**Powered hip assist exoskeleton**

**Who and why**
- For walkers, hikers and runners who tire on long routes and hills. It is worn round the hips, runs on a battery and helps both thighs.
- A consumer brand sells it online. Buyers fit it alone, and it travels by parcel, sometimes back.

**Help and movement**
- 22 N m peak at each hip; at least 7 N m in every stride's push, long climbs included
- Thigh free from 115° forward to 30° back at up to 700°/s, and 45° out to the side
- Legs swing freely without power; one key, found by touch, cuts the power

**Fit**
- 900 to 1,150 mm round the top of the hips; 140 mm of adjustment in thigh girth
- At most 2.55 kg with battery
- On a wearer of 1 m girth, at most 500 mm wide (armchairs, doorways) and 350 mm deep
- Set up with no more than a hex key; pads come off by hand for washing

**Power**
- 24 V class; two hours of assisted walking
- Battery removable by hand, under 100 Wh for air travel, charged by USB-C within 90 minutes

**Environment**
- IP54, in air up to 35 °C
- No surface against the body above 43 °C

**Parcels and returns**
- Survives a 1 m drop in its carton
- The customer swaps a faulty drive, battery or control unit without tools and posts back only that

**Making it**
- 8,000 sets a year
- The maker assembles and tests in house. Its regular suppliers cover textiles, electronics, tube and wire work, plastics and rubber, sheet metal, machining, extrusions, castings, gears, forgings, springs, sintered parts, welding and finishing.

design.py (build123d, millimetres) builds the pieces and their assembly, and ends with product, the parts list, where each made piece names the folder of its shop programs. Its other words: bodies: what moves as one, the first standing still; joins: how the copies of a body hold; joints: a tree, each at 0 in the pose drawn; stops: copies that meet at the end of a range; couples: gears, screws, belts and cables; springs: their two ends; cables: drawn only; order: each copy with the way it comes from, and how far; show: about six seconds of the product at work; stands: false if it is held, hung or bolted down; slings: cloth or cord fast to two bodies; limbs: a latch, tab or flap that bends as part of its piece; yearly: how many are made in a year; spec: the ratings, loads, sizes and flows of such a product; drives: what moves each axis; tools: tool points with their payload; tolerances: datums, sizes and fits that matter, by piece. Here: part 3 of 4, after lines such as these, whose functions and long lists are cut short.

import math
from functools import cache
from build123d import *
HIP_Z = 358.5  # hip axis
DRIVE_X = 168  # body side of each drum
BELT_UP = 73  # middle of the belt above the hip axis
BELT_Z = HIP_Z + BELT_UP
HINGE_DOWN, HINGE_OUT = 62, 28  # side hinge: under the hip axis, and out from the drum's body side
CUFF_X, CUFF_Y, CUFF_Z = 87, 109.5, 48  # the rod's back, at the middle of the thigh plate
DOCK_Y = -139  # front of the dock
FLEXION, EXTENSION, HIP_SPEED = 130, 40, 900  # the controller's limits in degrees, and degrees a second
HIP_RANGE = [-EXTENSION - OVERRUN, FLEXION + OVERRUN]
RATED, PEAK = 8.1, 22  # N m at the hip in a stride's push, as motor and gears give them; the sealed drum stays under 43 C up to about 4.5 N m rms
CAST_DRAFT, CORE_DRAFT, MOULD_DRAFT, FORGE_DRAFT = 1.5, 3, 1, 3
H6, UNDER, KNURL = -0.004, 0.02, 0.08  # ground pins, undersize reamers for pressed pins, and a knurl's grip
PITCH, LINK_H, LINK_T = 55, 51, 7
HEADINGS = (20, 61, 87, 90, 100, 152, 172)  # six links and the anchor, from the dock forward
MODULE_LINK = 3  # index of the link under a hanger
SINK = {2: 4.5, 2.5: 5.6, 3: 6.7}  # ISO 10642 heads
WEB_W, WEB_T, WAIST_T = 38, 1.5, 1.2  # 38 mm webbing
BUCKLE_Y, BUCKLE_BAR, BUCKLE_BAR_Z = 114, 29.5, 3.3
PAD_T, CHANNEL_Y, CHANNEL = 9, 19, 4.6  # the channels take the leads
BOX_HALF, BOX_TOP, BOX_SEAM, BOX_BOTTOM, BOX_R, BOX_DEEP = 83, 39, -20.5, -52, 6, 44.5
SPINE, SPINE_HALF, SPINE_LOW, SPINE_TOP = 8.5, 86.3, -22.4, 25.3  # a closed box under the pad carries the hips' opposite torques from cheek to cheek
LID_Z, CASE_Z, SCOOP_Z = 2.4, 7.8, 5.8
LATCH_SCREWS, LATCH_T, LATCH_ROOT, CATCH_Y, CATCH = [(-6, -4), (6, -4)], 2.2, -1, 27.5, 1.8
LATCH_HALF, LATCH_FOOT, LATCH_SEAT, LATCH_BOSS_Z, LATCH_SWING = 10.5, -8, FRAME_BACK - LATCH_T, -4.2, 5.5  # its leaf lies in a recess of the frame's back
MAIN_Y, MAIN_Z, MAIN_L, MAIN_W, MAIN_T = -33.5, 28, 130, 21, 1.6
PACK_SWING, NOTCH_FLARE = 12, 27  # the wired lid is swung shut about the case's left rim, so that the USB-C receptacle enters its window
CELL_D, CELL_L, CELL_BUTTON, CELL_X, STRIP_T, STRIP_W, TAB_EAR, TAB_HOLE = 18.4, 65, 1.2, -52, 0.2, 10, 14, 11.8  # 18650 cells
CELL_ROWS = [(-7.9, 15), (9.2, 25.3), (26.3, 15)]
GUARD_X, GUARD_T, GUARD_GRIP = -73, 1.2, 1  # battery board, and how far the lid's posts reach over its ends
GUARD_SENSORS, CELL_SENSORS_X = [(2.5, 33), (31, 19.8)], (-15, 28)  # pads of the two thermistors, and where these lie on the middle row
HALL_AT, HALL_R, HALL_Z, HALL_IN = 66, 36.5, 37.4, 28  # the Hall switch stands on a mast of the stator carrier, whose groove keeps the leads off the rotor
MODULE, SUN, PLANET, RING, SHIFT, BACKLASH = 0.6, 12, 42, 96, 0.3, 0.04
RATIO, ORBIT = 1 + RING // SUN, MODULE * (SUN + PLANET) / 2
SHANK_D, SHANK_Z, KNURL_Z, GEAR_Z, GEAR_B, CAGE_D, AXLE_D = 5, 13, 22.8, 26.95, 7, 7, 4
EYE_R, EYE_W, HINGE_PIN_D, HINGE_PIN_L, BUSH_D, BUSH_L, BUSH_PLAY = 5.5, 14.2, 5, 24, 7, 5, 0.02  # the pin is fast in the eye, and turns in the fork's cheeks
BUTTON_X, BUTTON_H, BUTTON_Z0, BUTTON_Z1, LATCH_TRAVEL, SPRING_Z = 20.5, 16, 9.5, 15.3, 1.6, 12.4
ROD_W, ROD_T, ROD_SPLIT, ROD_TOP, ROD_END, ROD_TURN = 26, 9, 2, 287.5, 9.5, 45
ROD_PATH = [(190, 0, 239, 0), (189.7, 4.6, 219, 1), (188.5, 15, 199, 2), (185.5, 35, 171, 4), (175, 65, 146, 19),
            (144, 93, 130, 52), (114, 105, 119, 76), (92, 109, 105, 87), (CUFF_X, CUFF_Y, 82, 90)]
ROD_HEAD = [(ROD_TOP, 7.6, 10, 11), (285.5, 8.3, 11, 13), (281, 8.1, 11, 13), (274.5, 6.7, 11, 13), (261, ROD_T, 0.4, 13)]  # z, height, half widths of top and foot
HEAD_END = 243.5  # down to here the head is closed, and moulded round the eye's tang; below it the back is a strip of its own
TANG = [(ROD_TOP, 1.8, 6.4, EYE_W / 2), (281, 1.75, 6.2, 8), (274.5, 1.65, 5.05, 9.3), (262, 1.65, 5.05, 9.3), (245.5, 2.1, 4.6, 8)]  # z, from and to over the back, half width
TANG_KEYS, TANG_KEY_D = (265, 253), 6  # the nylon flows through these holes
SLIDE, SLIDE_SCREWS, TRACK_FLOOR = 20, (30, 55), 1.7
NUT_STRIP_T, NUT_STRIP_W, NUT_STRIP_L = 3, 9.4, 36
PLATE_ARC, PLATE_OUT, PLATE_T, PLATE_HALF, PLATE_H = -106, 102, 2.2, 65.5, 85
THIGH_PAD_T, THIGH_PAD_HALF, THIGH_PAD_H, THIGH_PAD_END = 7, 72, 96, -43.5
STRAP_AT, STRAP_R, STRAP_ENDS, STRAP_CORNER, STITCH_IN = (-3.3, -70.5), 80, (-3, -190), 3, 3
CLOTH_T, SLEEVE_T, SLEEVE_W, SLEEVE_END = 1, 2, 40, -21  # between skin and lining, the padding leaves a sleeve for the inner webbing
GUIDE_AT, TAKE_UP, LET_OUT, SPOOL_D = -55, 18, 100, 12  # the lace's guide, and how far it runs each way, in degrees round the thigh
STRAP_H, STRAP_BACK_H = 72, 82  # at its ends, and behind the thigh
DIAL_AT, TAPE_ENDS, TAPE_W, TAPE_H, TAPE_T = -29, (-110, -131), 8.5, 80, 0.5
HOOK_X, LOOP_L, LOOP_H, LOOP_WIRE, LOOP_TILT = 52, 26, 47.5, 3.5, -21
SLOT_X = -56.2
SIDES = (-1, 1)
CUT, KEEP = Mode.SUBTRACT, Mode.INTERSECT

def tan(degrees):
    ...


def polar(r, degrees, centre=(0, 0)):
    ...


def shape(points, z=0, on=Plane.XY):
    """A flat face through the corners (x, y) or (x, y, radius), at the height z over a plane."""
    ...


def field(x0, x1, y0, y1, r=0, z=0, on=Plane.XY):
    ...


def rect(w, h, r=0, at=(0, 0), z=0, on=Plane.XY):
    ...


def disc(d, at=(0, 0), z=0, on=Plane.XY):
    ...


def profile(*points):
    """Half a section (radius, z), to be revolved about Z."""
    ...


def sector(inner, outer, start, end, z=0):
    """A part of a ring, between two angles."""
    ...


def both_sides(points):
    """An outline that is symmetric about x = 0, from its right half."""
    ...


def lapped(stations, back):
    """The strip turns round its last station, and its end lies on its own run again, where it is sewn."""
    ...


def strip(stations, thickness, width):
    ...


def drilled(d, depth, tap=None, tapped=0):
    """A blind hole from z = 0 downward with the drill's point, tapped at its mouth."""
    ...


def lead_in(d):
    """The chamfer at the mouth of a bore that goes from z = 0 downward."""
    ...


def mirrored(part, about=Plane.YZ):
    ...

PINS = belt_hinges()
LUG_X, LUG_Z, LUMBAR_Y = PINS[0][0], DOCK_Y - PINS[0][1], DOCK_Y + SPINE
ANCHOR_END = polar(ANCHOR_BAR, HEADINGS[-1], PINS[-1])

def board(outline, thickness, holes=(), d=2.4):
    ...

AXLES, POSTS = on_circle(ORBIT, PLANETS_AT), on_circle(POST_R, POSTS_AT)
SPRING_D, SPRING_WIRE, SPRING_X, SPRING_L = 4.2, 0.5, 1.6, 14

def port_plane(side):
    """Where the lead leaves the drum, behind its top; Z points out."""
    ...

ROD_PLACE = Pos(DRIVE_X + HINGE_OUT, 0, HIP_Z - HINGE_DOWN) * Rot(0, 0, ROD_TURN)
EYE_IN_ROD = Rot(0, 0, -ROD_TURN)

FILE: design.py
VOID = [(9, ROD_SPLIT), (4.9, 5.1)]  # half width and height of the hollow's foot and roof


def rod_plane(at, along=(0, 0, -1), turn=0):
    """A cut across the rod: X over its width, Y from its back to its ridge."""
    along, out = Vector(along).normalized(), Vector(*polar(1, turn))
    out = (out - along * out.dot(along)).normalized()
    return Plane(ROD_PLACE.inverse() * Plane(at, out.cross(along), along).location)


def top_plane(z):
    return rod_plane((*ROD_PATH[0][:2], z))


def foot_plane(z):
    return rod_plane((CUFF_X, CUFF_Y, z), turn=90)


@cache
def rod_planes(count=19):
    lengths = [0]
    for a, b in zip(ROD_PATH, ROD_PATH[1:]):
        lengths.append(lengths[-1] + math.dist(a[:3], b[:3]))
    path = Edge.make_spline([p[:3] for p in ROD_PATH], [(0, 0, -1)] * 2, parameters=lengths, scale=False)
    twist = Edge.make_spline([(s, p[3], 0) for s, p in zip(lengths, ROD_PATH)], [(1, 0, 0)] * 2, parameters=lengths, scale=False)
    steps = [k / (count - 1) for k in range(count)]
    return [rod_plane(path @ k, path % k, (twist @ k).Y) for k in steps]


def roof_shoulder(high, flat):
    return min(high - 0.3, 5.8) if flat < 5 else high - 0.3


def roof(plane, high=ROD_T, flat=0.4, half=ROD_W / 2, hollow=True, closed=False):
    shoulder = roof_shoulder(high, flat)
    foot = [(half - 0.7, 0), (half, 0.7)] if closed else [*VOID[::-1] * hollow, (half, ROD_SPLIT)]
    return shape(both_sides([*foot, (half, shoulder - 0.8), (half - 0.8, shoulder), (flat, high)]), on=plane)


def back_strip(plane, half=ROD_W / 2, tongue=True):
    rise = [(VOID[0][0] - 0.15, ROD_SPLIT), (VOID[0][0] - 0.85, ROD_SPLIT + 0.5)] if tongue else []
    return shape(both_sides([(half - 0.7, 0), (half, 0.7), (half, ROD_SPLIT), *rise]), on=plane)


@cache
def rod_shell_moulding():
    tip = ROD_END + 3
    with BuildPart() as shell:
        loft([roof(top_plane(z), *size, closed=True) for z, *size in (*ROD_HEAD, (HEAD_END,))], ruled=True)
        loft([roof(plane, hollow=False) for plane in (top_plane(HEAD_END), rod_planes()[0])], ruled=True)  # a land for the back's end
        loft([roof(plane) for plane in rod_planes()])
        loft([roof(rod_planes()[-1]), roof(foot_plane(tip))], ruled=True)
        loft([roof(foot_plane(tip), hollow=False), roof(foot_plane(ROD_END), 6.3, 0.4, 10.5, False)], ruled=True)
        add(EYE_IN_ROD * make_rod_eye(), mode=CUT)
    return shell.part


SLIDE_HOLES = [Plane(foot_plane(z).origin, z_dir=-foot_plane(z).y_dir) for z in SLIDE_SCREWS]
SLIDE_RELIEFS = [at.offset(-VOID[1][1]) for at in SLIDE_HOLES]


@cache
def make_rod_shell_right():
    with BuildPart() as shell:
        add(rod_shell_moulding())
        with Locations(*[at.offset(0.1) for at in SLIDE_RELIEFS]):
            add(drilled(3.3, 0.7), mode=CUT)  # for the screws' tips
    return shell.part


@cache
def rod_back_moulding():
    tip = ROD_END + 3
    with BuildPart() as back:
        loft([back_strip(plane, tongue=False) for plane in (top_plane(HEAD_END), rod_planes()[0])], ruled=True)
        loft([back_strip(plane) for plane in rod_planes()])
        loft([back_strip(rod_planes()[-1]), back_strip(foot_plane(tip + 0.3))], ruled=True)
        loft([back_strip(foot_plane(tip + 0.3), tongue=False), back_strip(foot_plane(tip), tongue=False), back_strip(foot_plane(ROD_END), 10.5, False)], ruled=True)
        extrude(field(-10, 10, ROD_SPLIT, 4, on=foot_plane(sum(SLIDE_SCREWS) / 2)), NUT_STRIP_L / 2 + 0.2, both=True, mode=CUT)  # for the nut strip
        for x, z, length in ((91, 105, 20), (88, 99, 24), (85, 93, 22), (81, 89, 14)):  # slanted grip grooves above the plate
            extrude(-(Plane(ROD_PLACE.inverse() * Plane((x, CUFF_Y - 1, z), (-1, 0, 1), (0, -1, 0)).location) * rect(length + 2, 6, 2.8)), 1.8, taper=50, mode=CUT)
    return back.part


@cache
def make_rod_back_right():
    with BuildPart() as back:
        add(rod_back_moulding())
        extrude([disc(3.3, on=at) for at in SLIDE_HOLES], 3, both=True, mode=CUT)
    return back.part


def make_rod_shell_left():
    return mirrored(make_rod_shell_right(), Plane.XZ)


def make_rod_back_left():
    return mirrored(make_rod_back_right(), Plane.XZ)


ROD_BACK_X = ROD_PATH[0][0] - DRIVE_X - HINGE_OUT
HINGE_Z = HIP_Z - HINGE_DOWN


@cache
def eye_moulding(bore):  # X outward, Y along the pin; the neck runs on into the tang without a shoulder
    under, over = ([(ROD_BACK_X + row[k], row[0] - HINGE_Z) for row in TANG] for k in (1, 2))
    side = [(under[0][0], 0), *under[1:], *over[:0:-1], (over[0][0], -EYE_R - 1.5, 3), (over[0][0] + 3, 1.5 - EYE_R), (0, 0)]
    edge = [(half, z - HINGE_Z, 12) for z, *_, half in TANG]
    with BuildPart() as eye:
        extrude(disc(2 * EYE_R, on=Plane.XZ), EYE_W, both=True)
        extrude(shape(side, on=Plane.XZ), EYE_W, both=True)
        extrude(shape(both_sides([(EYE_W / 2, 8), *edge[:-1], (*edge[-1][:2], 3)]), on=Plane.YZ), 6, both=True, taper=0.5, mode=KEEP)
        extrude([disc(TANG_KEY_D, (0, z - HINGE_Z), on=Plane.YZ) for z in TANG_KEYS], 6, both=True, mode=CUT)
        extrude(disc(bore, on=Plane.XZ), EYE_W, both=True, mode=CUT)
    return eye.part


@cache
def make_rod_eye():
    with BuildPart() as eye:
        add(eye_moulding(HINGE_PIN_D - UNDER))
        with Locations(*[Plane((0, way * EYE_W / 2, 0), z_dir=(0, way, 0)) for way in SIDES]):
            add(lead_in(HINGE_PIN_D - UNDER), mode=CUT)
    return eye.part


def make_hinge_bush():  # ISO 3547, for a 7 H7 bore
    chamfer_l, bore = 0.6, (HINGE_PIN_D + BUSH_PLAY) / 2
    with BuildPart() as bush:
        Cylinder(BUSH_D / 2, BUSH_L, align=(Align.CENTER, Align.CENTER, Align.MIN))
        chamfer(bush.edges().filter_by(GeomType.CIRCLE), chamfer_l, chamfer_l * tan(20), reference=bush.faces().filter_by(GeomType.CYLINDER)[0])
        Cylinder(bore, 3 * BUSH_L, mode=CUT)
        chamfer(bush.edges().filter_by(GeomType.CIRCLE).filter_by(lambda e: abs(e.radius - bore) < 0.01), 0.2)
        with Locations((0, -BUSH_D / 2, 0)):
            Box(0.1 + 0.008 * BUSH_D, BUSH_D, 3 * BUSH_L, mode=CUT)  # its joint
    return bush.part


NUT_HOLES = [(0, (z - sum(SLIDE_SCREWS) / 2)) for z in SLIDE_SCREWS]


def make_nut_strip():
    return board(rect(NUT_STRIP_W, NUT_STRIP_L, 2), NUT_STRIP_T, NUT_HOLES, 3)


# Thigh cuff

def thigh_arc(inner, outer):
    """A shell round the thigh's axis."""
    with BuildPart() as shell:
        extrude(shape([(-95, 5), (-95, -60), (95, -60), (95, 5)], on=Plane.XZ), 60, both=True)
        extrude(disc(2 * outer, (0, PLATE_ARC), on=Plane.XZ), 60, both=True, mode=KEEP)
        extrude(disc(2 * inner, (0, PLATE_ARC), on=Plane.XZ), 60, both=True, mode=CUT)
    return shell.part


def on_plate(r, x):
    """A point (X, Z) on a circle about the plate's axis."""
    return x, PLATE_ARC + math.sqrt(r * r - x * x)


def plate_groove(way, high):
    """A vee groove that falls away from the track, which it would meet at that height."""
    slope, first, last = 1.2, 20.5, 41.5 if way > 0 and 10 < high < 39 else 45  # they stop short of the hook's catch
    x0, x1 = max(first, first + (high - 36.5) / slope), min(last, first + (high + 39.5) / slope)
    sections = []
    for x in (x0, (x0 + x1) / 2, x1):
        y, z = high - slope * (x - first), on_plate(PLATE_OUT, x)[1]
        sections.append(shape([(y - 1.8, z + 0.3), (y - 0.3, z - 0.7), (y + 0.3, z - 0.7), (y + 1.8, z + 0.3)], way * x, Plane.YZ))
    with BuildPart() as groove:
        loft(sections)
    return groove.part


HOOK_FIELD, HOOK_GAP = (48, 54.2, 12), 4  # under the hook's roof: X from, to, half height; and its height over the plate
NUB_AT, NUB_D, NUB_H = (45.8, 2), 3, 1.2  # on a sprung tongue, it narrows the hook's mouth to less than the ring's thickness


def hook_window():
    x0, x1, half = HOOK_FIELD
    with BuildPart() as room:
        add(thigh_arc(80, PLATE_OUT + HOOK_GAP))
        extrude(field(x0 - 1, x1, -half - 1, half + 1, z=-28), 22, taper=MOULD_DRAFT, mode=KEEP)
    return room.part


@cache
def make_thigh_plate_left():
    inner, end, (x0, x1, half), (nub_x, nub_y) = PLATE_OUT - PLATE_T, -PLATE_H / 2, HOOK_FIELD, NUB_AT
    with BuildPart() as plate:
        add(thigh_arc(inner, PLATE_OUT))
        extrude(rect(2 * PLATE_HALF, PLATE_H, 20, z=-34), 40, taper=0.6, mode=KEEP)
        add([plate_groove(way, 60.5 - 8.3 * i) for way in SIDES for i in range(11)], mode=CUT)
        with BuildPart():  # track for the rod
            extrude(shape(both_sides([(16.3, end + 0.8, 11), (16.3, 37, 3)]), -8), 10, taper=2)
            add(thigh_arc(80, inner + 1), mode=CUT)
        extrude(shape(both_sides([(ROD_W / 2 + 0.25, end + 3.2, 4), (ROD_W / 2 + 0.25, 45)])), 3, mode=CUT)
        extrude(-shape(both_sides([(13.5, end + 3.5, 8), (13.5, 34.5, 2)]), -TRACK_FLOOR), 7.3, taper=-MOULD_DRAFT, mode=CUT)
        extrude(field(-1.6, 1.6, SLIDE_SCREWS[0] - CUFF_Z - 1.5, SLIDE_SCREWS[1] - CUFF_Z + SLIDE + 1.5, 1.55, -3), 4, mode=CUT)
        extrude(field(SLOT_X, SLOT_X + 4.2, -20.3, 20.3, 0.8, -28), 14, mode=CUT)
        with BuildPart():  # hook for the strap's ring
            add(thigh_arc(inner + 1, PLATE_OUT + HOOK_GAP + 2.3))
            nose = [(x0 - 0.3, half - 4, 1.5), (x0 + 3.7, half, 1.5), (x1 + 3.4, half)]
            extrude(shape([*nose, *[(p[0], -p[1], *p[2:]) for p in reversed(nose)]], -26), 22, taper=MOULD_DRAFT, mode=KEEP)
        extrude(disc(NUB_D, on_plate(PLATE_OUT + NUB_H - NUB_D / 2, nub_x), -nub_y, Plane.XZ), 2, both=True)
        add(hook_window(), mode=CUT)
        slit, tip = nub_x - 1.6, nub_y + 2.3
        extrude(shape([(slit, -half - 0.7, 0.5), (slit, tip), (x0, tip), (x0, tip + 1.2), (slit - 1.2, tip + 1.2), (slit - 1.2, -half - 0.7, 0.5)], -18), 8, mode=CUT)
    return plate.part


def make_thigh_plate_right():
    return mirrored(make_thigh_plate_left())


@cache
def make_thigh_pad():  # foam, moulded under its mesh cover
    outer = PLATE_OUT - PLATE_T
    with BuildPart() as pad:
        add(thigh_arc(outer - THIGH_PAD_T, outer))
        extrude(rect(2 * THIGH_PAD_HALF, THIGH_PAD_H, 25, z=THIGH_PAD_END), 48, taper=0.6, mode=KEEP)
        with BuildPart(mode=CUT):  # the mesh lies sunk in its binding
            add(thigh_arc(80, outer - THIGH_PAD_T + 1))
            extrude(rect(2 * THIGH_PAD_HALF - 15, THIGH_PAD_H - 13, 19, z=-48), 48, taper=MOULD_DRAFT, mode=KEEP)
        with BuildPart(mode=CUT):  # room for the webbing
            add(thigh_arc(outer - 2.2, outer + 1))
            extrude(field(-80, SLOT_X + 5.5, -20, 20, z=-48), 48, taper=-0.6, mode=KEEP)
    return pad.part


@cache
def make_strap_ring():  # X from the bar in the hook to the webbing's bar
    r, half = LOOP_WIRE / 2, LOOP_H / 2
    with BuildPart() as ring:
        extrude(shape([(-r, -half - r, 14 + r), (LOOP_L + r, -half - r, 3 + r), (LOOP_L + r, half + r, 3 + r), (-r, half + r, 14 + r)], -1.6), 3.2)
        extrude(shape([(r, r - half, 14 - r), (LOOP_L - 8.3, r - half, 1.5), (LOOP_L - 8.3, half - r, 1.5), (r, half - r, 14 - r)], -2), 4, mode=CUT)
        extrude(field(LOOP_L - 5.7, LOOP_L - r, r - half, half - r, 1.6, -2), 4, mode=CUT)
        fillet(ring.edges().group_by(Axis.Z)[0] + ring.edges().group_by(Axis.Z)[-1], 1.2)
    return ring.part


def on_strap(r, degrees, lead=0):
    """A point on a circle about the strap's axis, moved on along its tangent."""
    return polar(lead, degrees - 90, polar(r, degrees, STRAP_AT))


SLEEVE_R = STRAP_R - CLOTH_T - SLEEVE_T / 2
SKIN_R, LINING_R = (SLEEVE_R + way * (SLEEVE_T + CLOTH_T) / 2 for way in (1, -1))
OUTER_R = LINING_R - (CLOTH_T + WEB_T) / 2
HOOK_AT = on_plate(PLATE_OUT + 2, HOOK_X)
LOOP_BAR, LOOP_R = polar(LOOP_L, LOOP_TILT, HOOK_AT), LOOP_WIRE / 2 + WEB_T / 2 + 0.15
OUTER_LINE = lapped([(*on_strap(OUTER_R, -19, 0.5), 0), (*STRAP_AT, OUTER_R), (*LOOP_BAR, LOOP_R)], 26)
SLOT_BAR = on_plate(PLATE_OUT - PLATE_T / 2, SLOT_X - 0.1)
LACE_HOLE, GUIDE_END = 4, GUIDE_AT - 7
INNER_LINE = [(*on_strap(SLEEVE_R, GUIDE_END - 0.4, -0.5), 0), (*STRAP_AT, -SLEEVE_R), (*on_plate(PLATE_OUT - 9.5, -65), -11), (*SLOT_BAR, -2.45),
              (*on_plate(PLATE_OUT - PLATE_T - 1, -70), 0)]


def strap_half_height(z):
    return (STRAP_H + (STRAP_BACK_H - STRAP_H) * (STRAP_AT[1] - z) / STRAP_R) / 2


def strap_line(r):
    return [(*on_strap(r, STRAP_ENDS[0] - 2, -3), 0), (*STRAP_AT, -r), (*on_strap(r, STRAP_ENDS[1] + 2, 3), 0)]

def strap_layer(r, thickness):
    with BuildPart() as layer:
        add(strip(strap_line(r), thickness, STRAP_BACK_H + 4))
        extrude(shape(both_sides([(strap_half_height(z), z) for z in (-160, -40)]), on=Plane.YZ), 100, both=True, mode=KEEP)
        fillet(layer.edges().filter_by(lambda e: abs(e.length - thickness) < 0.1 and e.center().Z > STRAP_AT[1] - 8 and (e.center().X > 0 or e.center().Z > -59)), STRAP_CORNER)
    return layer.part


@cache
def make_leg_strap():
    with BuildPart() as strap:
        add(strap_layer(SKIN_R, CLOTH_T))
        extrude(disc(LACE_HOLE, on=dial_plane()), -CLOTH_T - 1, mode=CUT)
    return strap.part


@cache
def make_strap_padding():
    with BuildPart() as padding:
        add(strap_layer(SLEEVE_R, SLEEVE_T))
        extrude(shape([STRAP_AT, *[on_strap(2 * STRAP_R, SLEEVE_END - a) for a in (0, 60, 120, 178)]], on=Plane.XZ), SLEEVE_W / 2, both=True, mode=CUT)
    return padding.part


@cache
def make_strap_lining():
    return strap_layer(LINING_R, CLOTH_T)


def make_lace_guide():  # the lace runs through its nose, and the inner webbing is sewn to its flange
    with BuildPart() as guide:
        for start, end, wide in ((GUIDE_END, GUIDE_AT - 2, WEB_W), (GUIDE_AT - 2, GUIDE_AT + 2, WEB_W - 10)):
            extrude(Plane.XZ * Pos(*STRAP_AT) * sector(SLEEVE_R - 0.85, SLEEVE_R + 0.85, start, end), wide / 2, both=True)
        extrude(disc(1, on_strap(SLEEVE_R, GUIDE_AT), on=Plane.XZ), WEB_W, both=True, mode=CUT)
    return guide.part


def make_outer_webbing():
    return strip(OUTER_LINE, WEB_T, WEB_W)


def make_inner_webbing():
    return strip(INNER_LINE, WEB_T, WEB_W)


@cache
def make_reflective_tape_left():
    half, sections = math.degrees(TAPE_W / 2 / STRAP_R), []
    for i in range(5):
        middle, y = TAPE_ENDS[0] + (TAPE_ENDS[1] - TAPE_ENDS[0]) * i / 4, TAPE_H / 2 - TAPE_H * i / 4
        sides = [Edge.make_three_point_arc(*[on_strap(r, middle + k * half) for k in (-1, 0, 1)]) for r in (STRAP_R, STRAP_R + TAPE_T)]
        ends = [Edge.make_line(sides[0] @ k, sides[1] @ k) for k in (0, 1)]
        sections.append(Plane.XZ.offset(-y) * Face(Wire([sides[0], ends[1], sides[1], ends[0]])))
    with BuildPart() as tape:
        loft(sections)
    return tape.part


def make_reflective_tape_right():
    return mirrored(make_reflective_tape_left())


def dial_plane():
    (x, z), (nx, nz) = on_strap(STRAP_R, DIAL_AT), polar(1, DIAL_AT)
    return Plane((x, 0, z), x_dir=(0, 1, 0), z_dir=(nx, 0, nz))


def make_dial_base():
    with BuildPart() as base:
        revolve(profile((1, -3), (17.5, -3), (17.5, -0.9), (14.5, 0.9), (14.5, 3.6, 1.5), (10.5, 3.6), (10.5, 5), (4, 5), (4, 9), (1, 9)))
        extrude(disc(2 * STRAP_R, (0, -STRAP_R), on=Plane.YZ), 20, both=True, mode=CUT)
    return base.part


@cache
def make_dial_knob():
    with BuildPart() as knob:
        revolve(profile((4.1, 5.2), (11.3, 5.2), (11.3, 13, 1.2), (0, 13.4), (0, 9.2), (4.1, 9.2)))
        with Locations((0, 0, 8.7)), PolarLocations(11.5, 30):
            Box(0.9, 0.9, 7, rotation=(0, 0, 45), mode=CUT)
    return knob.part


# Standard parts

@cache
def screw(kind, d, length):
    head, high = {"ISO4762": (1.5 * d + (0.8 if d < 2.5 else 0.75), d), "ISO7380": (1.9 * d, 0.55 * d), "ISO7045": (2 * d, 0.8 * d), "TAPPING": (1.9 * d, 0.83 * d),
                  "ISO10642": (SINK.get(d), 0)}[kind]
    tip = [(0, -length), (0.2, -length), (d / 2, 0.8 * d - length)] if kind == "TAPPING" else [(0, -length), (0.4 * d, -length), (d / 2, 0.1 * d - length)]
    top = [(d / 2, 0), (head / 2, 0), (head / 2, high, 0.2 if kind == "ISO4762" else 0.75 * high),
           (0, high)] if high else [(d / 2, (d - head) / 2), (head / 2, 0), (0, 0)]
    with BuildPart() as part:
        revolve(profile(*tip, *top))
        extrude(shape([polar(0.38 * d, a) for a in range(0, 360, 60)], high), -0.45 * d, mode=CUT)
    return part.part


@cache
def dowel(d, length):
    with BuildPart() as pin:
        revolve(profile((0, 0), (d / 2 - 0.25, 0), (d / 2, 0.25), (d / 2, length - 0.25), (d / 2 - 0.25, length), (0, length)))
    return pin.part


def o_ring(r, cord):
    with BuildPart() as seal:
        Torus(r, cord / 2)
    return seal.part


@cache
def washer(bore, outside, thickness):
    return board(disc(outside), thickness, [(0, 0)], bore)


# Where everything sits. Lists run from the left side to the right.

def belt_plane(side, at, heading):
    (x, y), (c, s) = at, polar(1, heading)
    return Plane((side * x, y, BELT_Z), x_dir=(side * c, s, 0), z_dir=(side * s, -c, 0)).location


def ring_of(spots, z, turn=Location()):
    return [Pos(x, y, z) * turn for x, y in spots]


FLIP = Rot(180, 0, 0)
DOCK = Plane((0, DOCK_Y, BELT_Z), x_dir=(1, 0, 0), z_dir=(0, -1, 0)).location
LUMBAR = DOCK * Pos(0, 0, -SPINE)
DRIVE = {s: Plane((s * DRIVE_X, 0, HIP_Z), x_dir=(0, s, 0), z_dir=(s, 0, 0)).location for s in SIDES}
LINKS = {s: [belt_plane(s, at, heading) for at, heading in zip(PINS, HEADINGS)] for s in SIDES}
PIN_PLACES = {s: [DOCK * Pos(s * LUG_X, 0, LUG_Z) * Rot(0, 0, 90 - 90 * s), *[at * Pos(PITCH, 0, 0) for at in LINKS[s][:-1]]] for s in SIDES}  # Y toward the pin's head
KEYPAD = LINKS[-1][5] * Pos(PITCH / 2, 0, 0) * Rot(0, 0, 180)
CUFF = {s: Plane((s * CUFF_X, CUFF_Y, CUFF_Z), x_dir=(s, 0, 0), z_dir=(0, 1, 0)).location for s in SIDES}  # for what is alike above and below
CUFF_UP = {s: Plane((s * CUFF_X, CUFF_Y, CUFF_Z), x_dir=(-1, 0, 0), z_dir=(0, 1, 0)).location for s in SIDES}
RODS = {-1: Pos(-DRIVE_X - HINGE_OUT, 0, HINGE_Z) * Rot(0, 0, 180 - ROD_TURN), 1: ROD_PLACE}
EYES = {s: Pos(s * (DRIVE_X + HINGE_OUT), 0, HINGE_Z) * Rot(0, 0, 90 - 90 * s) for s in SIDES}
BUCKLE = Plane((0, BUCKLE_Y, BELT_Z), x_dir=(-1, 0, 0), z_dir=(0, 1, 0)).location
SLIDERS = [Pos(0, BELT_UP, 0) * Rot(0, 0, a) for a in (0, 180)]
ALONG_X, MAST = Plane.YZ.location, Rot(0, 0, HALL_AT)
GUARD = DOCK * Plane((GUARD_X, 0, 0), x_dir=(0, -1, 0), z_dir=(-1, 0, 0)).location
MAIN = DOCK * Pos(0, MAIN_Y, MAIN_Z)
CELL_STEP = CELL_L + 2 * STRIP_T
CELLS = [DOCK * Pos(CELL_X + CELL_STEP * i + CELL_L * (row % 2), *at) * Rot(0, 90 - 180 * (row % 2), 0) for row, at in enumerate(CELL_ROWS) for i in (0, 1)]


def on_cell_end(x, row, toward):
    (y, z), (y1, z1) = CELL_ROWS[row], toward
    return DOCK * Plane((x, y, z), x_dir=(0, y1 - y, z1 - z), z_dir=(1, 0, 0)).location


STRIP_X = [CELL_X - STRIP_T, CELL_X + CELL_L, CELL_X + CELL_L + STRIP_T, CELL_X + CELL_STEP + CELL_L]
CELL_LINKS = [on_cell_end(STRIP_X[3], 0, CELL_ROWS[1]), on_cell_end(STRIP_X[0], 1, CELL_ROWS[2])]
CELL_TABS = [on_cell_end(STRIP_X[i], row, (CELL_ROWS[row][0], CELL_ROWS[1 - row % 2][1])) for i, row in (*[(i, row) for row in range(3) for i in (1, 2)], (0, 0), (3, 2))]
CELL_SENSORS = [on_cell_end(x, 1, (CELL_ROWS[1][0], 0)) for x in CELL_SENSORS_X]


def drives(part, places=(Location(),)):
    return [DRIVE[s] * at * part for s in SIDES for at in places]


def cuffs(part, places=(Location(),)):
    return [CUFF[s] * at * part for s in SIDES for at in places]


def slide_places(z):
    return [CUFF_UP[s] * Pos(0, at - CUFF_Z, z) * FLIP for s in SIDES for at in SLIDE_SCREWS]


def spot(place, *at):
    return [round(v, 3) for v in (place * Pos(*at)).position]


def way_of(place, *along):
    return [round(a - b, 4) for a, b in zip((place * Pos(*along)).position, place.position)]


def of(piece, side, each=1):
    """The names of a piece's copies on one side."""
    return [f"{piece}-{(side > 0) * each + i + 1}" for i in range(each)]


def one(piece, side):
    return of(piece, side)[0]


def handed(piece, side):
    return f"{piece} {NAME[side]}-1"


def copies(piece, count):
    return [f"{piece}-{i + 1}" for i in range(count)]


def put(names, way=None, travel=40, **more):
    return {"put": names if isinstance(names, list) else [names], **({"from": list(way), "travel": travel} if way else {}), **more}


def back(way):
    return [-v for v in way]


def made(name, material, finish, **more):
    return {name: {"folder": name.lower().replace(" ", "_"), "material": material, "finish": finish, **more}}


def bought(name, what, finish=None, grams=None, material=None, **more):
    return {name: {"bought": what, **{k: v for k, v in (("finish", finish), ("grams", grams), ("material", material)) if v}, **more}}


NAME, UP, DOWN, REAR, FRONT = {-1: "left", 1: "right"}, (0, 0, 1), (0, 0, -1), (0, -1, 0), (0, 1, 0)
PAINT, PLASTIC, CLOTH, FOAM = "#4b4955 paint", "#4f4d59 plastic", "#34333b fabric", "#232226 fabric"
CAST, NYLON, BLACK = "aluminium A380", "PA6-GF30", "#1c1c1f plastic"
MOTOR = "frameless outer-rotor torque motor 69 x 9, bore 44, 36 slots, 42 poles, 24 V, 1400 rpm, 1 N m, 2.7 N m peak, with a thermistor in its winding"
BIG_BEARING = "thin section bearing 50 x 65 x 7, four-point, sealed, 6.1 kN"
DIAL, BUCKLE_NAME = "lace dial 23 mm with ratchet and spool", "side-release buckle 38 mm, aluminium"
PIECES = {
    **made("Belt link", "aluminium 7075-T6", PAINT),
    **made("Hinge pin", "stainless steel 420", "stainless steel"),
    **made("Webbing anchor", CAST, PAINT),
    **made("Waist webbing", "fabric", "#45434f fabric"),
    **made("Lumbar pad", "foam", FOAM),
    **made("Side pad", "foam", FOAM),
    **made("Dock frame", CAST, PAINT),
    **made("Spine cover", "aluminium 5052-H32", PAINT),
    **made("Dock tray", "PC-ABS V0", PLASTIC),
    **made("Light guide", "PC", "#19e6e6 plastic"),
    **made("Main board", "FR4", "green"),
    **made("Battery latch", "acetal (POM)", PLASTIC),
    **made("Battery case", "PC-ABS V0", PLASTIC),
    **made("Battery lid", "PC-ABS V0", PLASTIC),
    **made("Gauge key", "silicone", PLASTIC),
    **made("Port flap", "silicone", PLASTIC),
    **made("Cell holder", "PC-ABS V0", BLACK),
    **made("Battery board", "FR4", "black"),
    **made("Cell link", "copper", "copper"),
    **made("Cell tab", "copper", "copper"),
    **made("Control shell", "PC-ABS", "#38373f plastic"),
    **made("Control back", "PC-ABS", "#38373f plastic"),
    **made("Control clip", "acetal (POM)", "#38373f plastic"),
    **made("Key strip", "TPE", "#38373f plastic"),
    **made("Power key", "TPE", "#e0761e plastic"),
    **made("Keypad board", "FR4", "green"),
    **made("Drive housing left", CAST, PAINT),
    **made("Drive housing right", CAST, PAINT),
    **made("Latch cover", CAST, "#38373f paint"),
    **made("Latch slider", "stainless steel 316", "#38373f paint"),
    **made("Latch spring", "stainless steel 304", "stainless steel"),
    **made("Inner cover left", NYLON, "#2b2a30 plastic"),
    **made("Inner cover right", NYLON, "#2b2a30 plastic"),
    **made("Stator carrier", CAST, "aluminium"),
    **made("Sensor mast", NYLON, BLACK),
    **made("Rotor hub", "aluminium 7075-T6", "aluminium"),
    **made("Sun gear", "case-hardening steel 16MnCr5", "steel"),
    **made("Planet gear", "case-hardening steel 16MnCr5", "steel"),
    **made("Ring gear", "sintered steel", "steel"),
    **made("Planet carrier", "aluminium 7075-T6", "aluminium"),
    **made("Carrier spider", CAST, "aluminium"),
    **made("Driver board", "FR4", "green"),
    **made("Output ring", "aluminium 7075-T6", "#8a8893 anodised aluminium"),
    **made("Outer cap", "PC-ABS", PLASTIC),
    **made("Rod eye", "stainless steel 420", "blackened steel"),
    **made("Nut strip", "steel DC01", "zinc steel"),
    **made("Rod shell left", NYLON, PLASTIC),
    **made("Rod shell right", NYLON, PLASTIC),
    **made("Rod back left", NYLON, PLASTIC),
    **made("Rod back right", NYLON, PLASTIC),
    **made("Thigh plate left", NYLON, PLASTIC),
    **made("Thigh plate right", NYLON, PLASTIC),
    **made("Thigh pad", "foam", FOAM),
    **made("Strap ring", "zinc", "chrome"),
    **made("Leg strap", "fabric", CLOTH),
    **made("Strap padding", "foam", FOAM),
    **made("Strap lining", "fabric", CLOTH),
    **made("Outer webbing", "fabric", "#45434f fabric"),
    **made("Inner webbing", "fabric", "#45434f fabric"),
    **made("Reflective tape left", "fabric", "#9b99a3 fabric"),
    **made("Reflective tape right", "fabric", "#9b99a3 fabric"),
    **bought("Buckle body", BUCKLE_NAME, "#74728a paint", 18, "aluminium"),
    **bought("Buckle tongue", BUCKLE_NAME, PAINT, 12, "aluminium"),
    **bought("Cell", "lithium-ion cell 18650, 3.6 V, 3.5 Ah, 25 A peak, 5 A charge", "#3f7fbf paint", 47, "steel DC01"),
    **bought("Cell ring", "self-adhesive insulating ring of fish paper 18 x 9 x 0.3", "#4f7a5a plastic", 0.06, "card"),
    **bought("Cell sensor", "self-adhesive film thermistor NTC 10k, with lead", "#c98a2e plastic", 0.04),
    **bought("Drum sensor", "bead thermistor NTC 10k, 0.8 x 3, with lead", "#c98a2e plastic", 0.005),
    **bought("Lamp window", "self-adhesive clear polyester window 19 x 5 x 0.2", "clear", 0.03, "PET"),
    **bought("Battery socket", "battery blade socket, 3 poles, 30 A", BLACK, 2),
    **bought("Battery plug", "battery blade plug, 3 poles, 30 A", BLACK, 3),
    **bought("Drive socket", "keyed panel socket, 2 + 2 poles, 15 A, with pigtail", BLACK, 1.5),
    **bought("Drive plug", "keyed angle plug, 2 + 2 poles, 15 A", BLACK, 1.5),
    **bought("Keypad socket", "keyed panel socket, 5 poles, 2 A, with pigtail", BLACK, 1),
    **bought("Keypad plug", "keyed angle plug, 5 poles, 2 A", BLACK, 1),
    **bought("Vibration motor", "coin vibration motor 10 x 2.7, 3 V, 0.2 W", "steel", 1),
    **bought("Stator", MOTOR, "steel", 61, "electrical steel"),
    **bought("Winding", MOTOR, "copper", 43, "copper"),
    **bought("Magnet ring", MOTOR, "nickel", 43, "steel"),
    **bought("Rotor bearing inner", "BEARING 6800"),
    **bought("Rotor bearing outer", "BEARING 6800"),
    **bought("Output bearing inner", BIG_BEARING, "ground steel", 21, "bearing steel"),
    **bought("Output bearing outer", BIG_BEARING, "ground steel", 30, "bearing steel"),
    **bought("Needle cage", "needle cage K 4 x 7 x 7", "steel", 0.5, "bearing steel"),
    **bought("Planet pin", "hardened and ground pin 4 h5 x 15, as a raceway for needles", "ground steel", 1.5, "hardened steel"),
    **bought("Circlip", "shaft circlip DIN 471 10 x 1, groove 9.6 x 1.1", "blackened spring steel", 0.4, "spring steel", flexible=True),
    **bought("Encoder magnet", "neodymium disc magnet 6 x 2.5, N35H, magnetised across its diameter", "nickel", 0.53, "neodymium"),
    **bought("Index magnet", "MAGNET 2x2"),
    **bought("Hall switch", "flat Hall switch 3 x 2 x 1, 3 mT, 3.3 V, with lead", BLACK, 0.02),
    **bought("Cover seal", "ORING 63x1.5", "black rubber"),
    **bought("Grommet", "strain relief sleeve 4.6 mm, moulded on a 3.8 mm lead", "black rubber", 0.1, "rubber"),
    **bought("Screw seal", "ORING 3.5x1", "black rubber"),
    **bought("Tray gasket", "self-adhesive EPDM sponge strip 1.6 x 1", "black rubber", 0.1, "foam"),
    **bought("Edge strip", "self-adhesive EPDM edge strip, for sheet of 1.2 mm, 4 high", "black rubber", 0.2, "rubber"),
    **bought("Lead grip", "strain relief grommet for a 3 mm lead", "black rubber", 0.1, "rubber"),
    **bought("Thermal pad", "silicone gap pad 6 x 12 x 2, 3 W/m K", "#8fb0d0 plastic", 0.4, "silicone"),
    **bought("Vent membrane", "self-adhesive ePTFE vent membrane 6.5 x 12.5", BLACK, 0.05, "felt"),
    **bought("Tray membrane", "self-adhesive ePTFE vent membrane, round, 6.5", BLACK, 0.03, "felt"),
    **bought("Pack membrane", "self-adhesive ePTFE vent membrane, round, 6.5", BLACK, 0.03, "felt"),
    **bought("Plate dowel", "ISO2338 2x6"),
    **bought("Hanger dowel", "ISO2338 5x8", "stainless steel"),
    **bought("Ring dowel", "ISO2338 2.5x8"),
    **bought("Output dowel", "ISO2338 3x8"),
    **bought("Fork pin", "hardened dowel pin 5 h6 x 24, stainless steel 420", "stainless steel", 3.6, "hardened stainless steel 420"),
    **bought("Hinge bush", "wrapped composite bush 5 x 7 x 5", "tin-plated steel", 0.71, "mild steel strip with sintered bronze and PTFE lining"),
    **bought("Dial base", DIAL, "#2b2a30 plastic", 4, "acetal"),
    **bought("Dial knob", DIAL, "#45434f plastic", 4, "acetal"),
    **bought("Lace guide", "sew-on lace guide for 38 mm webbing", BLACK, 1, "acetal"),
    # Every machine screw has a thread-locking patch, which also seals the holes that are tapped through
    **bought("Pin screw", "ISO10642 M2x6", "blackened steel"),
    **bought("Tray screw", "TAPPING 2.9x13"),
    **bought("Board screw", "TAPPING 2.2x6.5"),
    **bought("Keypad screw", "TAPPING 2.2x9.5"),
    **bought("Latch screw", "ISO10642 M2x6"),
    **bought("Small screw", "ISO7045 M2x5"),
    **bought("Cover screw", "ISO4762 M2.5x8", "blackened steel"),
    **bought("Ring screw", "ISO4762 M2.5x8"),
    **bought("Hanger screw", "ISO7380 M2.5x6"),
    **bought("Spider screw", "ISO10642 M2.5x16"),
    **bought("Output screw", "ISO10642 M3x10"),
    **bought("Slide screw", "ISO7380 M3x8"),
    **bought("Slide washer", "large washer ISO7093 M3, 9 x 0.8", "zinc steel", 0.3, "steel"),
    **bought("Wave washer", "DIN137 M3"),
}

BODIES, JOINS, JOINTS, STOPS, COUPLES, SPRINGS, DRIVES, CABLES, SLINGS, LIMBS = {"dock": []}, [], [], [], [], [], [], [], [], []
GROUPS, BELT_STEPS, CLIP_STEPS, LAST_STEPS = [], [], {}, []


def group(name, *steps):
    return {"group": name, "steps": list(steps)}


def joint(name, kind, on, moves, at, axis, members, **more):
    BODIES[moves] = members
    JOINTS.append({"name": name, "type": kind, "on": on, "moves": moves, "at": list(at), "axis": list(axis), **more})


def join(kind, first, *others):
    JOINS.extend([first, other, kind] for other in others)


def describe_belt(s):
    n, links, pins, screws = NAME[s], [*of("Belt link", s, 6), one("Webbing anchor", s)], of("Hinge pin", s, 7), of("Pin screw", s, 7)
    for i, link in enumerate(links):
        turn = HEADINGS[i] - (HEADINGS[i - 1] if i else 0)
        joint(f"{n} belt hinge {i + 1}", "hinge", f"{n} link {i}" if i else "dock", f"{n} link {i + 1}", spot(LINKS[s][i], 0, 0, 0), (0, 0, s),
              [link, *pins[i + 1:i + 2], *screws[i + 1:i + 2]], range=[-turn, 75 - turn], limp=True)  # from flat to curled up
        BELT_STEPS.extend([put(link, way_of(LINKS[s][i], 1, 0, 0), 12), put(pins[i], (0, 0, s), 55), put(screws[i], (0, 0, -s), 10)])  # the left links lie upside down
    BODIES[f"{n} link 7"] += [one("Waist webbing", s)]
    SLINGS.append([one("Waist webbing", s), f"{n} link 7", "buckle"])  # at the length that it is pulled to
    join("glue", one("Side pad", s), "Lumbar pad-1")  # hook-and-loop tape holds it there and on the links' backs, and it peels off


def describe_drive(s):
    n, out, inward, axis, across = NAME[s], (s, 0, 0), (-s, 0, 0), spot(DRIVE[s], 0, 0, 0), (1, 0, 0)
    housing, link, cover, sliders, springs = handed("Drive housing", s), of("Belt link", s, 6)[MODULE_LINK], handed("Inner cover", s), of("Latch slider", s, 2), of("Latch spring", s, 2)
    planets, cages, axles, small = of("Planet gear", s, 3), of("Needle cage", s, 3), of("Planet pin", s, 3), of("Small screw", s, 7)
    inners, outers, big = of("Rotor bearing inner", s, 2), of("Rotor bearing outer", s, 2), [one("Output bearing inner", s), one("Output bearing outer", s)]
    carrier, ring, hub, sun, stator, plate = (one(p, s) for p in ("Planet carrier", "Output ring", "Rotor hub", "Sun gear", "Stator", "Stator carrier"))
    (mast, hall, sensor), bushes = (one(p, s) for p in ("Sensor mast", "Hall switch", "Drum sensor")), of("Hinge bush", s, 2)
    fixed = [housing, cover, mast, hall, sensor, plate, stator, *outers, big[1], *small, *springs, *of("Thermal pad", s, 3), *of("Vent membrane", s, 2), *of("Cover screw", s, 4),
             *of("Ring screw", s, 4), *of("Ring dowel", s, 2), *of("Hanger screw", s, 2), *of("Hanger dowel", s, 2),
             *[one(p, s) for p in ("Winding", "Ring gear", "Driver board", "Cover seal", "Grommet", "Plate dowel", "Latch cover")]]
    joint(f"{n} clip", "slide", f"{n} link {MODULE_LINK + 1}", f"{n} module", spot(DRIVE[s], 0, BELT_UP, 0), out, fixed, range=[0, 10], comes_out=True,
          after={f"{n} latch {i + 1}": LATCH_TRAVEL for i in (0, 1)}, holds_by=[sliders[0], link])
    for i, place in enumerate(DRIVE[s] * at for at in SLIDERS):
        name = f"{n} latch {i + 1}"
        joint(name, "slide", f"{n} module", name, spot(place, 17, 0, SPRING_Z), way_of(place, -1, 0, 0), [sliders[i]], range=[0, LATCH_TRAVEL])
        STOPS.extend([{"joint": name, "at": 0, "between": [sliders[i], housing]}, {"joint": name, "at": LATCH_TRAVEL, "between": [sliders[i], one("Latch cover", s)]}])
        SPRINGS.append({"copy": springs[i], "from": [f"{n} module", spot(place, SPRING_X, 0, SPRING_Z)], "to": [name, spot(place, SPRING_X + SPRING_L, 0, SPRING_Z)]})
    joint(f"{n} hip", "hinge", f"{n} module", f"{n} output", axis, across,
          [ring, carrier, big[0], *axles, *cages, *bushes, *of("Spider screw", s, 3), *of("Output screw", s, 6), *of("Output dowel", s, 2),
           *[one(p, s) for p in ("Carrier spider", "Outer cap", "Index magnet")]], range=HIP_RANGE)
    STOPS.extend({"joint": f"{n} hip", "at": at, "between": [ring, housing]} for at in HIP_RANGE)
    joint(f"{n} rotor", "hinge", f"{n} module", f"{n} rotor", axis, across, [hub, sun, *inners, *[one(p, s) for p in ("Magnet ring", "Encoder magnet", "Circlip")]])
    COUPLES.append({"follows": f"{n} rotor", "drive": f"{n} hip", "ratio": RATIO, "between": [sun, planets[0]], "planet": True})
    for i, at in enumerate(AXLES):
        name = f"{n} planet {i + 1}"
        joint(name, "hinge", f"{n} output", name, spot(DRIVE[s], *at, GEAR_Z), across, [planets[i]])
        COUPLES.append({"follows": name, "drive": f"{n} hip", "ratio": -RING / PLANET, "between": [planets[i], one("Ring gear", s)], "planet": True})
    DRIVES.append({"joint": f"{n} hip", "by": [stator, one("Magnet ring", s)], "rated": RATED, "peak": PEAK, "speed": HIP_SPEED, "brake": False})
    join("press", carrier, *axles, big[0], *of("Output dowel", s, 2))
    join("press", housing, big[1], *of("Ring dowel", s, 2), *of("Hanger dowel", s, 2), one("Plate dowel", s))
    join("press", hub, sun, *inners)
    join("press", ring, *bushes)
    join("glue", hub, one("Magnet ring", s), one("Encoder magnet", s))
    join("glue", plate, stator, *outers, *of("Thermal pad", s, 3))  # retaining compound; the pads are self-adhesive
    join("glue", mast, plate, hall, sensor)  # potted
    join("glue", housing, *of("Vent membrane", s, 2))
    join("glue", ring, one("Outer cap", s), one("Index magnet", s))  # the cap on a ring of tape, which seals the carrier's bore and peels off for service
    join("glue", cover, one("Grommet", s))  # in sealant
    GROUPS.extend([
        group(f"{n} gears", put(carrier), put(axles, inward, 20), put(cages, inward, 15), put(planets, inward, 15), put(one("Carrier spider", s), inward, 15),
              put(of("Spider screw", s, 3), inward, 20), put(big, out, 15), put(of("Output dowel", s, 2), out, 12)),
        group(f"{n} rotor", put(hub), put(sun, out, 15), put([inners[1], outers[1]], inward, 20), put([inners[0], outers[0]], inward, 15),  # pressed by their inner rings
              put(one("Circlip", s), inward, 12), put(one("Magnet ring", s), inward, 20), put(one("Encoder magnet", s), inward, 8)),
        group(f"{n} mast", put(mast), put(hall, out, 5), put(sensor, inward, 5)),
        group(f"{n} motor", put(plate), put(f"@{n} mast", out, 20), put([stator, one("Winding", s)], out, 35),  # the leads are drawn tight and glued down in the open
              put(f"@{n} rotor", out, 35)),  # a guide holds it against the magnets' pull, while its bearings slide into their bonded seat
        group(f"{n} cover", put(cover), put(one("Cover seal", s), out, 6), put(one("Grommet", s), way_of(DRIVE[s] * port_plane(s).location, 0, 0, 1), 15)),
        *[group(f"{n} button {i + 1}", put(sliders[i]), put(springs[i], way_of(DRIVE[s] * SLIDERS[i], -1, 0, 0), 6)) for i in (0, 1)]])
    pressed = {sliders[i]: way_of(DRIVE[s] * SLIDERS[i], -LATCH_TRAVEL, 0, 0) for i in (0, 1)}
    GROUPS.append(group(
        f"{n} module", put(housing), put([one("Plate dowel", s), *of("Ring dowel", s, 2), *of("Hanger dowel", s, 2)], inward, 40),
        put(of("Vent membrane", s, 2), inward, 40),
        put(f"@{n} gears", inward, 45), put(one("Ring gear", s), inward, 35), put(of("Ring screw", s, 4), inward, 40),  # the teeth are greased
        put(f"@{n} motor", inward, 35), put(small[:4], inward, 12),  # its rim is bedded in flange sealant, so that no water passes behind the O-ring
        put(of("Thermal pad", s, 3), inward, 8),
        put(one("Driver board", s), inward, 12), put(small[4:], inward, 12),
        put(f"@{n} cover", inward, 12), put(of("Cover screw", s, 4), inward, 16),  # the lead is plugged in first, while the cover lies beside the drum
        put(f"@{n} button 1", inward, 20), put(f"@{n} button 2", inward, 20), put(one("Latch cover", s), inward, 14, aside=pressed),
        put(of("Hanger screw", s, 2), inward, 14),
        put(f"@{n} ring", out, 25), put(of("Output screw", s, 6), out, 14), put(one("Outer cap", s), out, 6)))
    GROUPS.insert(-1, group(f"{n} ring", put(ring), put(one("Index magnet", s), inward, 6), put(bushes[0], REAR, 8), put(bushes[1], FRONT, 8), put(f"@{n} rod", DOWN, 25),
                            put(one("Fork pin", s), REAR, 28)))  # the eye lies on a split anvil, and the ram's shoulder stops on the fork
    CLIP_STEPS[s] = [put(f"@{n} module"), put("@belt" if s < 0 else "@belt and left module", inward, 12, aside=pressed)]  # the belt is pinned before it is clipped in


def round_thigh(points, way=1):
    """Places on a cuff, from (radius, angle, height)."""
    return [(x, way * y, z) for r, a, y in points for x, z in [on_strap(r, a)]]


def describe_leg(s):
    n, (shell, strip_back, plate, tape) = NAME[s], (handed(p, s) for p in ("Rod shell", "Rod back", "Thigh plate", "Reflective tape"))
    eye, pin, screws, washers, waves = one("Rod eye", s), one("Fork pin", s), *(of(p, s, 2) for p in ("Slide screw", "Slide washer", "Wave washer"))
    pad, loop, strap, outer, inner, base, knob = (one(p, s) for p in ("Thigh pad", "Strap ring", "Leg strap", "Outer webbing", "Inner webbing", "Dial base", "Dial knob"))
    padding, lining, guide, dial = *(one(p, s) for p in ("Strap padding", "Strap lining", "Lace guide")), CUFF[s] * dial_plane().location
    joint(f"{n} side hinge", "hinge", f"{n} output", f"{n} rod", spot(EYES[s], 0, 0, 0), (0, -s, 0),
          [shell, strip_back, eye, pin, one("Nut strip", s), *screws, *washers, *waves], range=[-60, 85],
          after={f"{NAME[-s]} hip": 100}, holds_by="load")  # free, and led by the thigh; to swing right in, it needs the other leg out of its way
    joint(f"{n} plate slide", "slide", f"{n} rod", f"{n} cuff", spot(CUFF[s], 0, 0, 0), DOWN, [plate, pad, loop, strap, padding, lining, outer, inner, tape, base],
          range=[0, SLIDE], holds_by=[washers[0], plate])  # set to the thigh's length by two screws under the pad
    STOPS.extend({"joint": f"{n} plate slide", "at": at, "between": [plate, screws[i]]} for i, at in enumerate((0, SLIDE)))
    wound = SPOOL_D / 2 / SLEEVE_R  # the dial winds both ends of the lace, 38 mm a turn, and so draws the inner webbing along the strap's sleeve: 160 mm of girth
    joint(f"{n} dial", "hinge", f"{n} cuff", f"{n} knob", spot(dial, 0, 0, 0), way_of(dial, 0, 0, 1), [knob], holds_by=[knob, base],  # its own ratchet
          range=[round(a / wound) for a in (-LET_OUT, TAKE_UP)])
    joint(f"{n} lace", "hinge", f"{n} cuff", f"{n} guide", spot(CUFF[s], STRAP_AT[0], 0, STRAP_AT[1]), way_of(CUFF[s], 0, -1, 0), [guide], range=[-LET_OUT, TAKE_UP],
          flexes=inner)
    COUPLES.append({"follows": f"{n} lace", "drive": f"{n} dial", "ratio": wound, "cable": True})
    join("overmould", shell, eye)
    join("weld", shell, strip_back)  # laser-welded: a robot leads the beam along the seam behind a roller, and the rod back's black lets it through to the rod shell
    join("glue", shell, one("Nut strip", s))
    join("press", eye, pin)
    join("glue", plate, pad)  # hook-and-loop tape, which peels off
    join("linked", plate, loop)  # the ring hangs in the hook; it clicks past the nub in its mouth, and is unhooked to put the strap on
    join("sew", inner, plate, guide)  # it goes through the plate's slot and is sewn to itself
    join("sew", strap, padding, tape, base)
    join("sew", lining, padding, outer)
    cuff, seam, spool = f"{n} cuff", STRAP_R + 0.1, (f"{n} knob", dial, (0, 0, 9.2))
    sleeve = [(STRAP_R + 1, DIAL_AT, 0.5), (SLEEVE_R + 0.2, DIAL_AT - 0.8, 0.7), (SLEEVE_R, DIAL_AT - 4, 2.5), (SLEEVE_R, DIAL_AT - 7, 5)]
    nose = [(SLEEVE_R, GUIDE_AT + 3, 16.5), (SLEEVE_R, GUIDE_AT + 0.6, 16.3), (SLEEVE_R, GUIDE_AT, 14), (SLEEVE_R, GUIDE_AT, 8), (SLEEVE_R, GUIDE_AT, 0)]
    edge = [(seam, a, strap_half_height(on_strap(seam, a)[1]) - STITCH_IN) for a in range(STRAP_ENDS[0] - 2, STRAP_ENDS[1], -7)]
    for way in SIDES:  # each half of the lace, and the stitches along each edge of the strap
        cable(0.8, "black plastic", spool, (cuff, CUFF[s], *round_thigh(sleeve, way)), (f"{n} guide", CUFF[s], *round_thigh(nose, way)))
        cable(0.4, "#1c1c1f fabric", (cuff, CUFF[s], *round_thigh(edge, way)))
    for end in (edge[0], edge[-1]):  # and across its ends
        cable(0.4, "#1c1c1f fabric", (cuff, CUFF[s], *[at for way in SIDES for at in round_thigh([end], way)]))
    GROUPS[:0] = [
        group(f"{n} rod", put(eye), put(shell, DOWN, 45), put(one("Nut strip", s), REAR, 10), put(strip_back, way_of(RODS[s], -1, 0, 0), 15),
              put(plate, REAR, 12), put(washers, REAR, 12), put(waves, REAR, 12), put(screws, REAR, 16)),
        group(f"{n} strap", put(strap), put(tape, REAR, 10), put([base, knob], way_of(dial, 0, 0, 1), 10), put(padding, UP, 90), put(guide, FRONT, 20), put(lining, UP, 90))]
    LAST_STEPS.extend([put(loop, path=[way_of(CUFF[s], -8.5, 0, 4.6), way_of(CUFF[s], 0, 0, 15)]), put(pad, REAR, 30), put(f"@{n} strap", DOWN, 95),
                       put(inner, in_place="threaded"), put(outer, in_place="threaded")])

def describe_dock():
    cells, tabs, links, holders = copies("Cell", 6), copies("Cell tab", 8), copies("Cell link", 2), copies("Cell holder", 2)
    rings, sensors = copies("Cell ring", 6), copies("Cell sensor", 2)
    sockets, plugs, left, right = [*copies("Drive socket", 2), "Keypad socket-1"], [*copies("Drive plug", 2), "Keypad plug-1"], (-1, 0, 0), (1, 0, 0)
    membranes, release = copies("Tray membrane", 2), math.degrees(math.atan((CATCH + 0.5) / (CATCH_Y - LATCH_ROOT)))
    LIMBS.append({"name": "battery latch", "of": "Battery latch-1", "box": [[-30, LATCH_ROOT, -5], [30, BOX_TOP, 8]],
                  "at": spot(DOCK, 0, LATCH_ROOT, LATCH_SEAT + LATCH_T / 2), "axis": left, "range": [0, round(release, 1)]})
    joint("battery slide", "slide", "dock", "battery", spot(DOCK, 0, 0, LID_Z), UP,
          ["Battery case-1", "Battery lid-1", "Battery board-1", "Battery socket-1", "Gauge key-1", "Port flap-1", "Pack membrane-1",
           *cells, *rings, *sensors, *tabs, *links, *holders], range=[0, 40], comes_out=True,
          after={"battery latch": round(release, 1)}, holds_by="hand")  # latched in its seat; with the latch drawn back it is lifted out
    STOPS.append({"joint": "battery slide", "at": 0, "between": ["Battery lid-1", "Dock frame-1"]})
    join("glue", "Dock tray-1", "Light guide-1", "Battery plug-1", *membranes)
    join("weld", "Battery case-1", "Battery lid-1")  # ultrasonic
    join("glue", "Battery socket-1", "Battery lid-1", "Battery case-1")  # in sealant
    join("press", "Battery case-1", "Gauge key-1")  # its mat keeps it from coming out
    join("press", "Battery case-1", "Port flap-1")
    join("glue", "Battery lid-1", "Pack membrane-1", "Battery board-1", *holders)
    join("stir", "Dock frame-1", "Spine cover-1")
    join("glue", "Dock frame-1", "Tray gasket-1", *sockets)
    join("glue", "Spine cover-1", "Edge strip-1")
    join("glue", "Spine cover-1", "Lumbar pad-1")  # the pad is on hook-and-loop tape, and peels off
    for socket, plug in zip(sockets, plugs):
        join("press", socket, plug)  # a sealed plug that is pulled by hand
    for i, cell in enumerate(cells):
        join("glue", cell, holders[i % 2], rings[i], *{2: sensors[:1], 3: sensors[1:]}.get(i, []))
        join("weld", tabs[i], cell)  # by laser, while that end of the cell lies open
        GROUPS.append(group(f"cell {i + 1}", put(cell), put(rings[i], way_of(CELLS[i], 0, 0, 1), 5), put(tabs[i], left if i % 2 else right, 5)))
    for i in (0, 2, 4):
        join("weld", tabs[i], tabs[i + 1])  # ear to ear, beside the cans
    for strip_name, welded in ((tabs[6], [0]), (tabs[7], [5]), (links[0], [1, 3]), (links[1], [2, 4])):
        join("weld", strip_name, *[cells[i] for i in welded])
    out = way_of(KEYPAD, 0, 0, 1)
    BODIES["left link 6"] += ["Control shell-1", "Control back-1", "Control clip-1", "Key strip-1", "Power key-1", "Keypad board-1", "Vibration motor-1", "Lead grip-1",
                              "Lamp window-1", *copies("Keypad screw", 2)]
    joint("buckle", "hinge", "right link 7", "buckle", (*ANCHOR_END, BELT_Z), UP, ["Buckle body-1", "Buckle tongue-1"], range=[-10, 10],
          flexes="Waist webbing-2", holds_by="load")
    join("snap", "Control clip-1", "Belt link-6")  # it fits any link
    join("weld", "Control shell-1", "Control back-1")  # ultrasonic
    join("glue", "Control shell-1", "Key strip-1", "Power key-1", "Lamp window-1")
    join("glue", "Control back-1", "Key strip-1", "Power key-1", "Vibration motor-1")
    join("snap", "Control back-1", "Lead grip-1")
    GROUPS.extend([
        group("cells", put(holders[0]), *[put(f"@cell {i + 1}", right, 35) for i in (0, 2, 4, 1, 3, 5)], put(holders[1], right, 45),
              put([tabs[6], links[1]], left, 5), put([tabs[7], links[0]], right, 5), put(sensors, FRONT, 15)),
        group("lid", put("Battery lid-1"), put("Pack membrane-1", REAR, 8), put("Battery socket-1", REAR, 20), put("@cells", REAR, 35),
              put("Battery board-1", REAR, 20)),  # all 13 wires are soldered now, from the board's open side, and the pack is tried and varnished
        group("battery", put("Battery case-1"), put("Gauge key-1", right, 12),
              put("@lid", FRONT, 40, turn={"at": spot(DOCK, -BOX_HALF, 0, CASE_Z), "axis": UP, "angle": PACK_SWING}), put("Port flap-1", left, 5)),
        group("tray", put("Dock tray-1"), put(["Light guide-1", *membranes], FRONT, 50), put(["Main board-1", "Battery plug-1"], FRONT, 35),
              put(copies("Board screw", 4), FRONT, 40), put(copies("Screw seal", 2), FRONT, 25)),
        group("control box", put("Control shell-1"), put("Lamp window-1", back(out), 14), put("Key strip-1", back(out), 12), put("Power key-1", back(out), 12),
              put("Keypad board-1", back(out), 12), put("@control back", back(out), 12), put("Control clip-1", back(out), 12), put(copies("Keypad screw", 2), back(out), 18))])
    GROUPS.insert(-1, group("control back", put("Control back-1"), put("Vibration motor-1", out, 10), put("Lead grip-1", back(out), 12)))
    BELT_STEPS[:0] = [put("Dock frame-1"), put("Spine cover-1", FRONT, 10), put("Edge strip-1", DOWN, 6), put(sockets, FRONT, 15), put("Tray gasket-1", REAR, 30),
                      put("@tray", REAR, 60), put(copies("Tray screw", 2), FRONT, 40),  # the three pigtails are plugged in while the tray stands 60 off
                      put("Battery latch-1", UP, 50), put(copies("Latch screw", 2), REAR, 8)]
    LAST_STEPS.extend([put("@control box", out, 15), put(plugs, FRONT, 12), put(["Buckle body-1", "Buckle tongue-1"], FRONT, 20),
                       *[put(one("Waist webbing", s), in_place="threaded") for s in SIDES],
                       put("Lumbar pad-1", FRONT, 15), put(copies("Side pad", 2), DOWN, 60), put("@battery", UP, 65)])


# Supply rails
#   pack    six cells in series, 21.6 V (25.2 V full), 24 A peak: cell tabs, battery board (25 A fuse, shunt and amplifier, protection switches), blade connector, main board
#           Two thermistors on the cells go to the guard and to the charger
#   drive   the pack behind the main board's 25 A fuse and main switch, with 470 uF, a surge clamp and a brake chopper that starts at 27.5 V and has a thermal cut-out;
#           a 12 A fuse a side, then plug, pigtail, socket, plug, lead, plug and driver board, which has 280 uF and a clamp of its own
#           A latch holds the main switch, whose gate driver starts it softly. The power key, a break in its lead, or the watchdog clears that latch
#           without the controller, and it stays clear; the watchdog also resets the controller. Each driver drops its torque after 20 ms without a command
#   logic   3.3 V, 0.6 A, from a step-down converter on the main board (ahead of the switch) and on each driver board; a lead carries it to the control box
#   gates   12 V, 0.6 A, from a second converter on each driver board
# Each motor hangs on its driver board by three phase wires, 20 A peak, which are soldered through the board from its open side. The rotor's encoder is on that board.
# The Hall switch and the drum's thermistor sit in the sensor mast and share a plug there, and the winding's thermistor has its own: torque is folded back from 43 C on the drum or 100 C in the winding.
# Each drive's lead holds both poles and the CAN pair, and comes off with its module. The vibration motor is switched by the keypad board.
# A plug that is wider than the hole which its lead passes gets its crimped contacts after threading.
# There are no brakes and no fans; the power key is the stop button, and without power the hips turn freely between their stops.

def cable(d, finish, *stretches):
    """Each stretch: a body, a place on it, and points in that place."""
    CABLES.append({"d": d, "finish": finish, "through": [[body, spot(place, *at)] for body, place, *points in stretches for at in points]})


def behind_links(s, first, y, d):
    """A lead's way in the pads' channel, from a link back to the dock."""
    depth = -LINK_T / 2 - CHANNEL + d / 2 + 0.2
    return [(f"{NAME[s]} link {i + 1}", LINKS[s][i], *[(x, s * y, depth) for x in ((42, 27, 13) if i else (42,))]) for i in range(first, -1, -1)]


def pigtail(start, end, far, mouth):
    """From the back of a socket in the frame, out to a bight, and into its socket on the main board."""
    (x0, y0), (x1, y1), way = start, end, math.copysign(5, far - start[0])
    return [(x0, y0, 11.5), (x0, y0, 14.5), (x0 + way, y0, 19.5), (far - way, y0, 19), (far, (y0 + y1) / 2, 13), (far - way, y1, 7.5), (x1 + way, y1, 7.5),
            (x1, y1, 12.5), (x1, y1, mouth)]
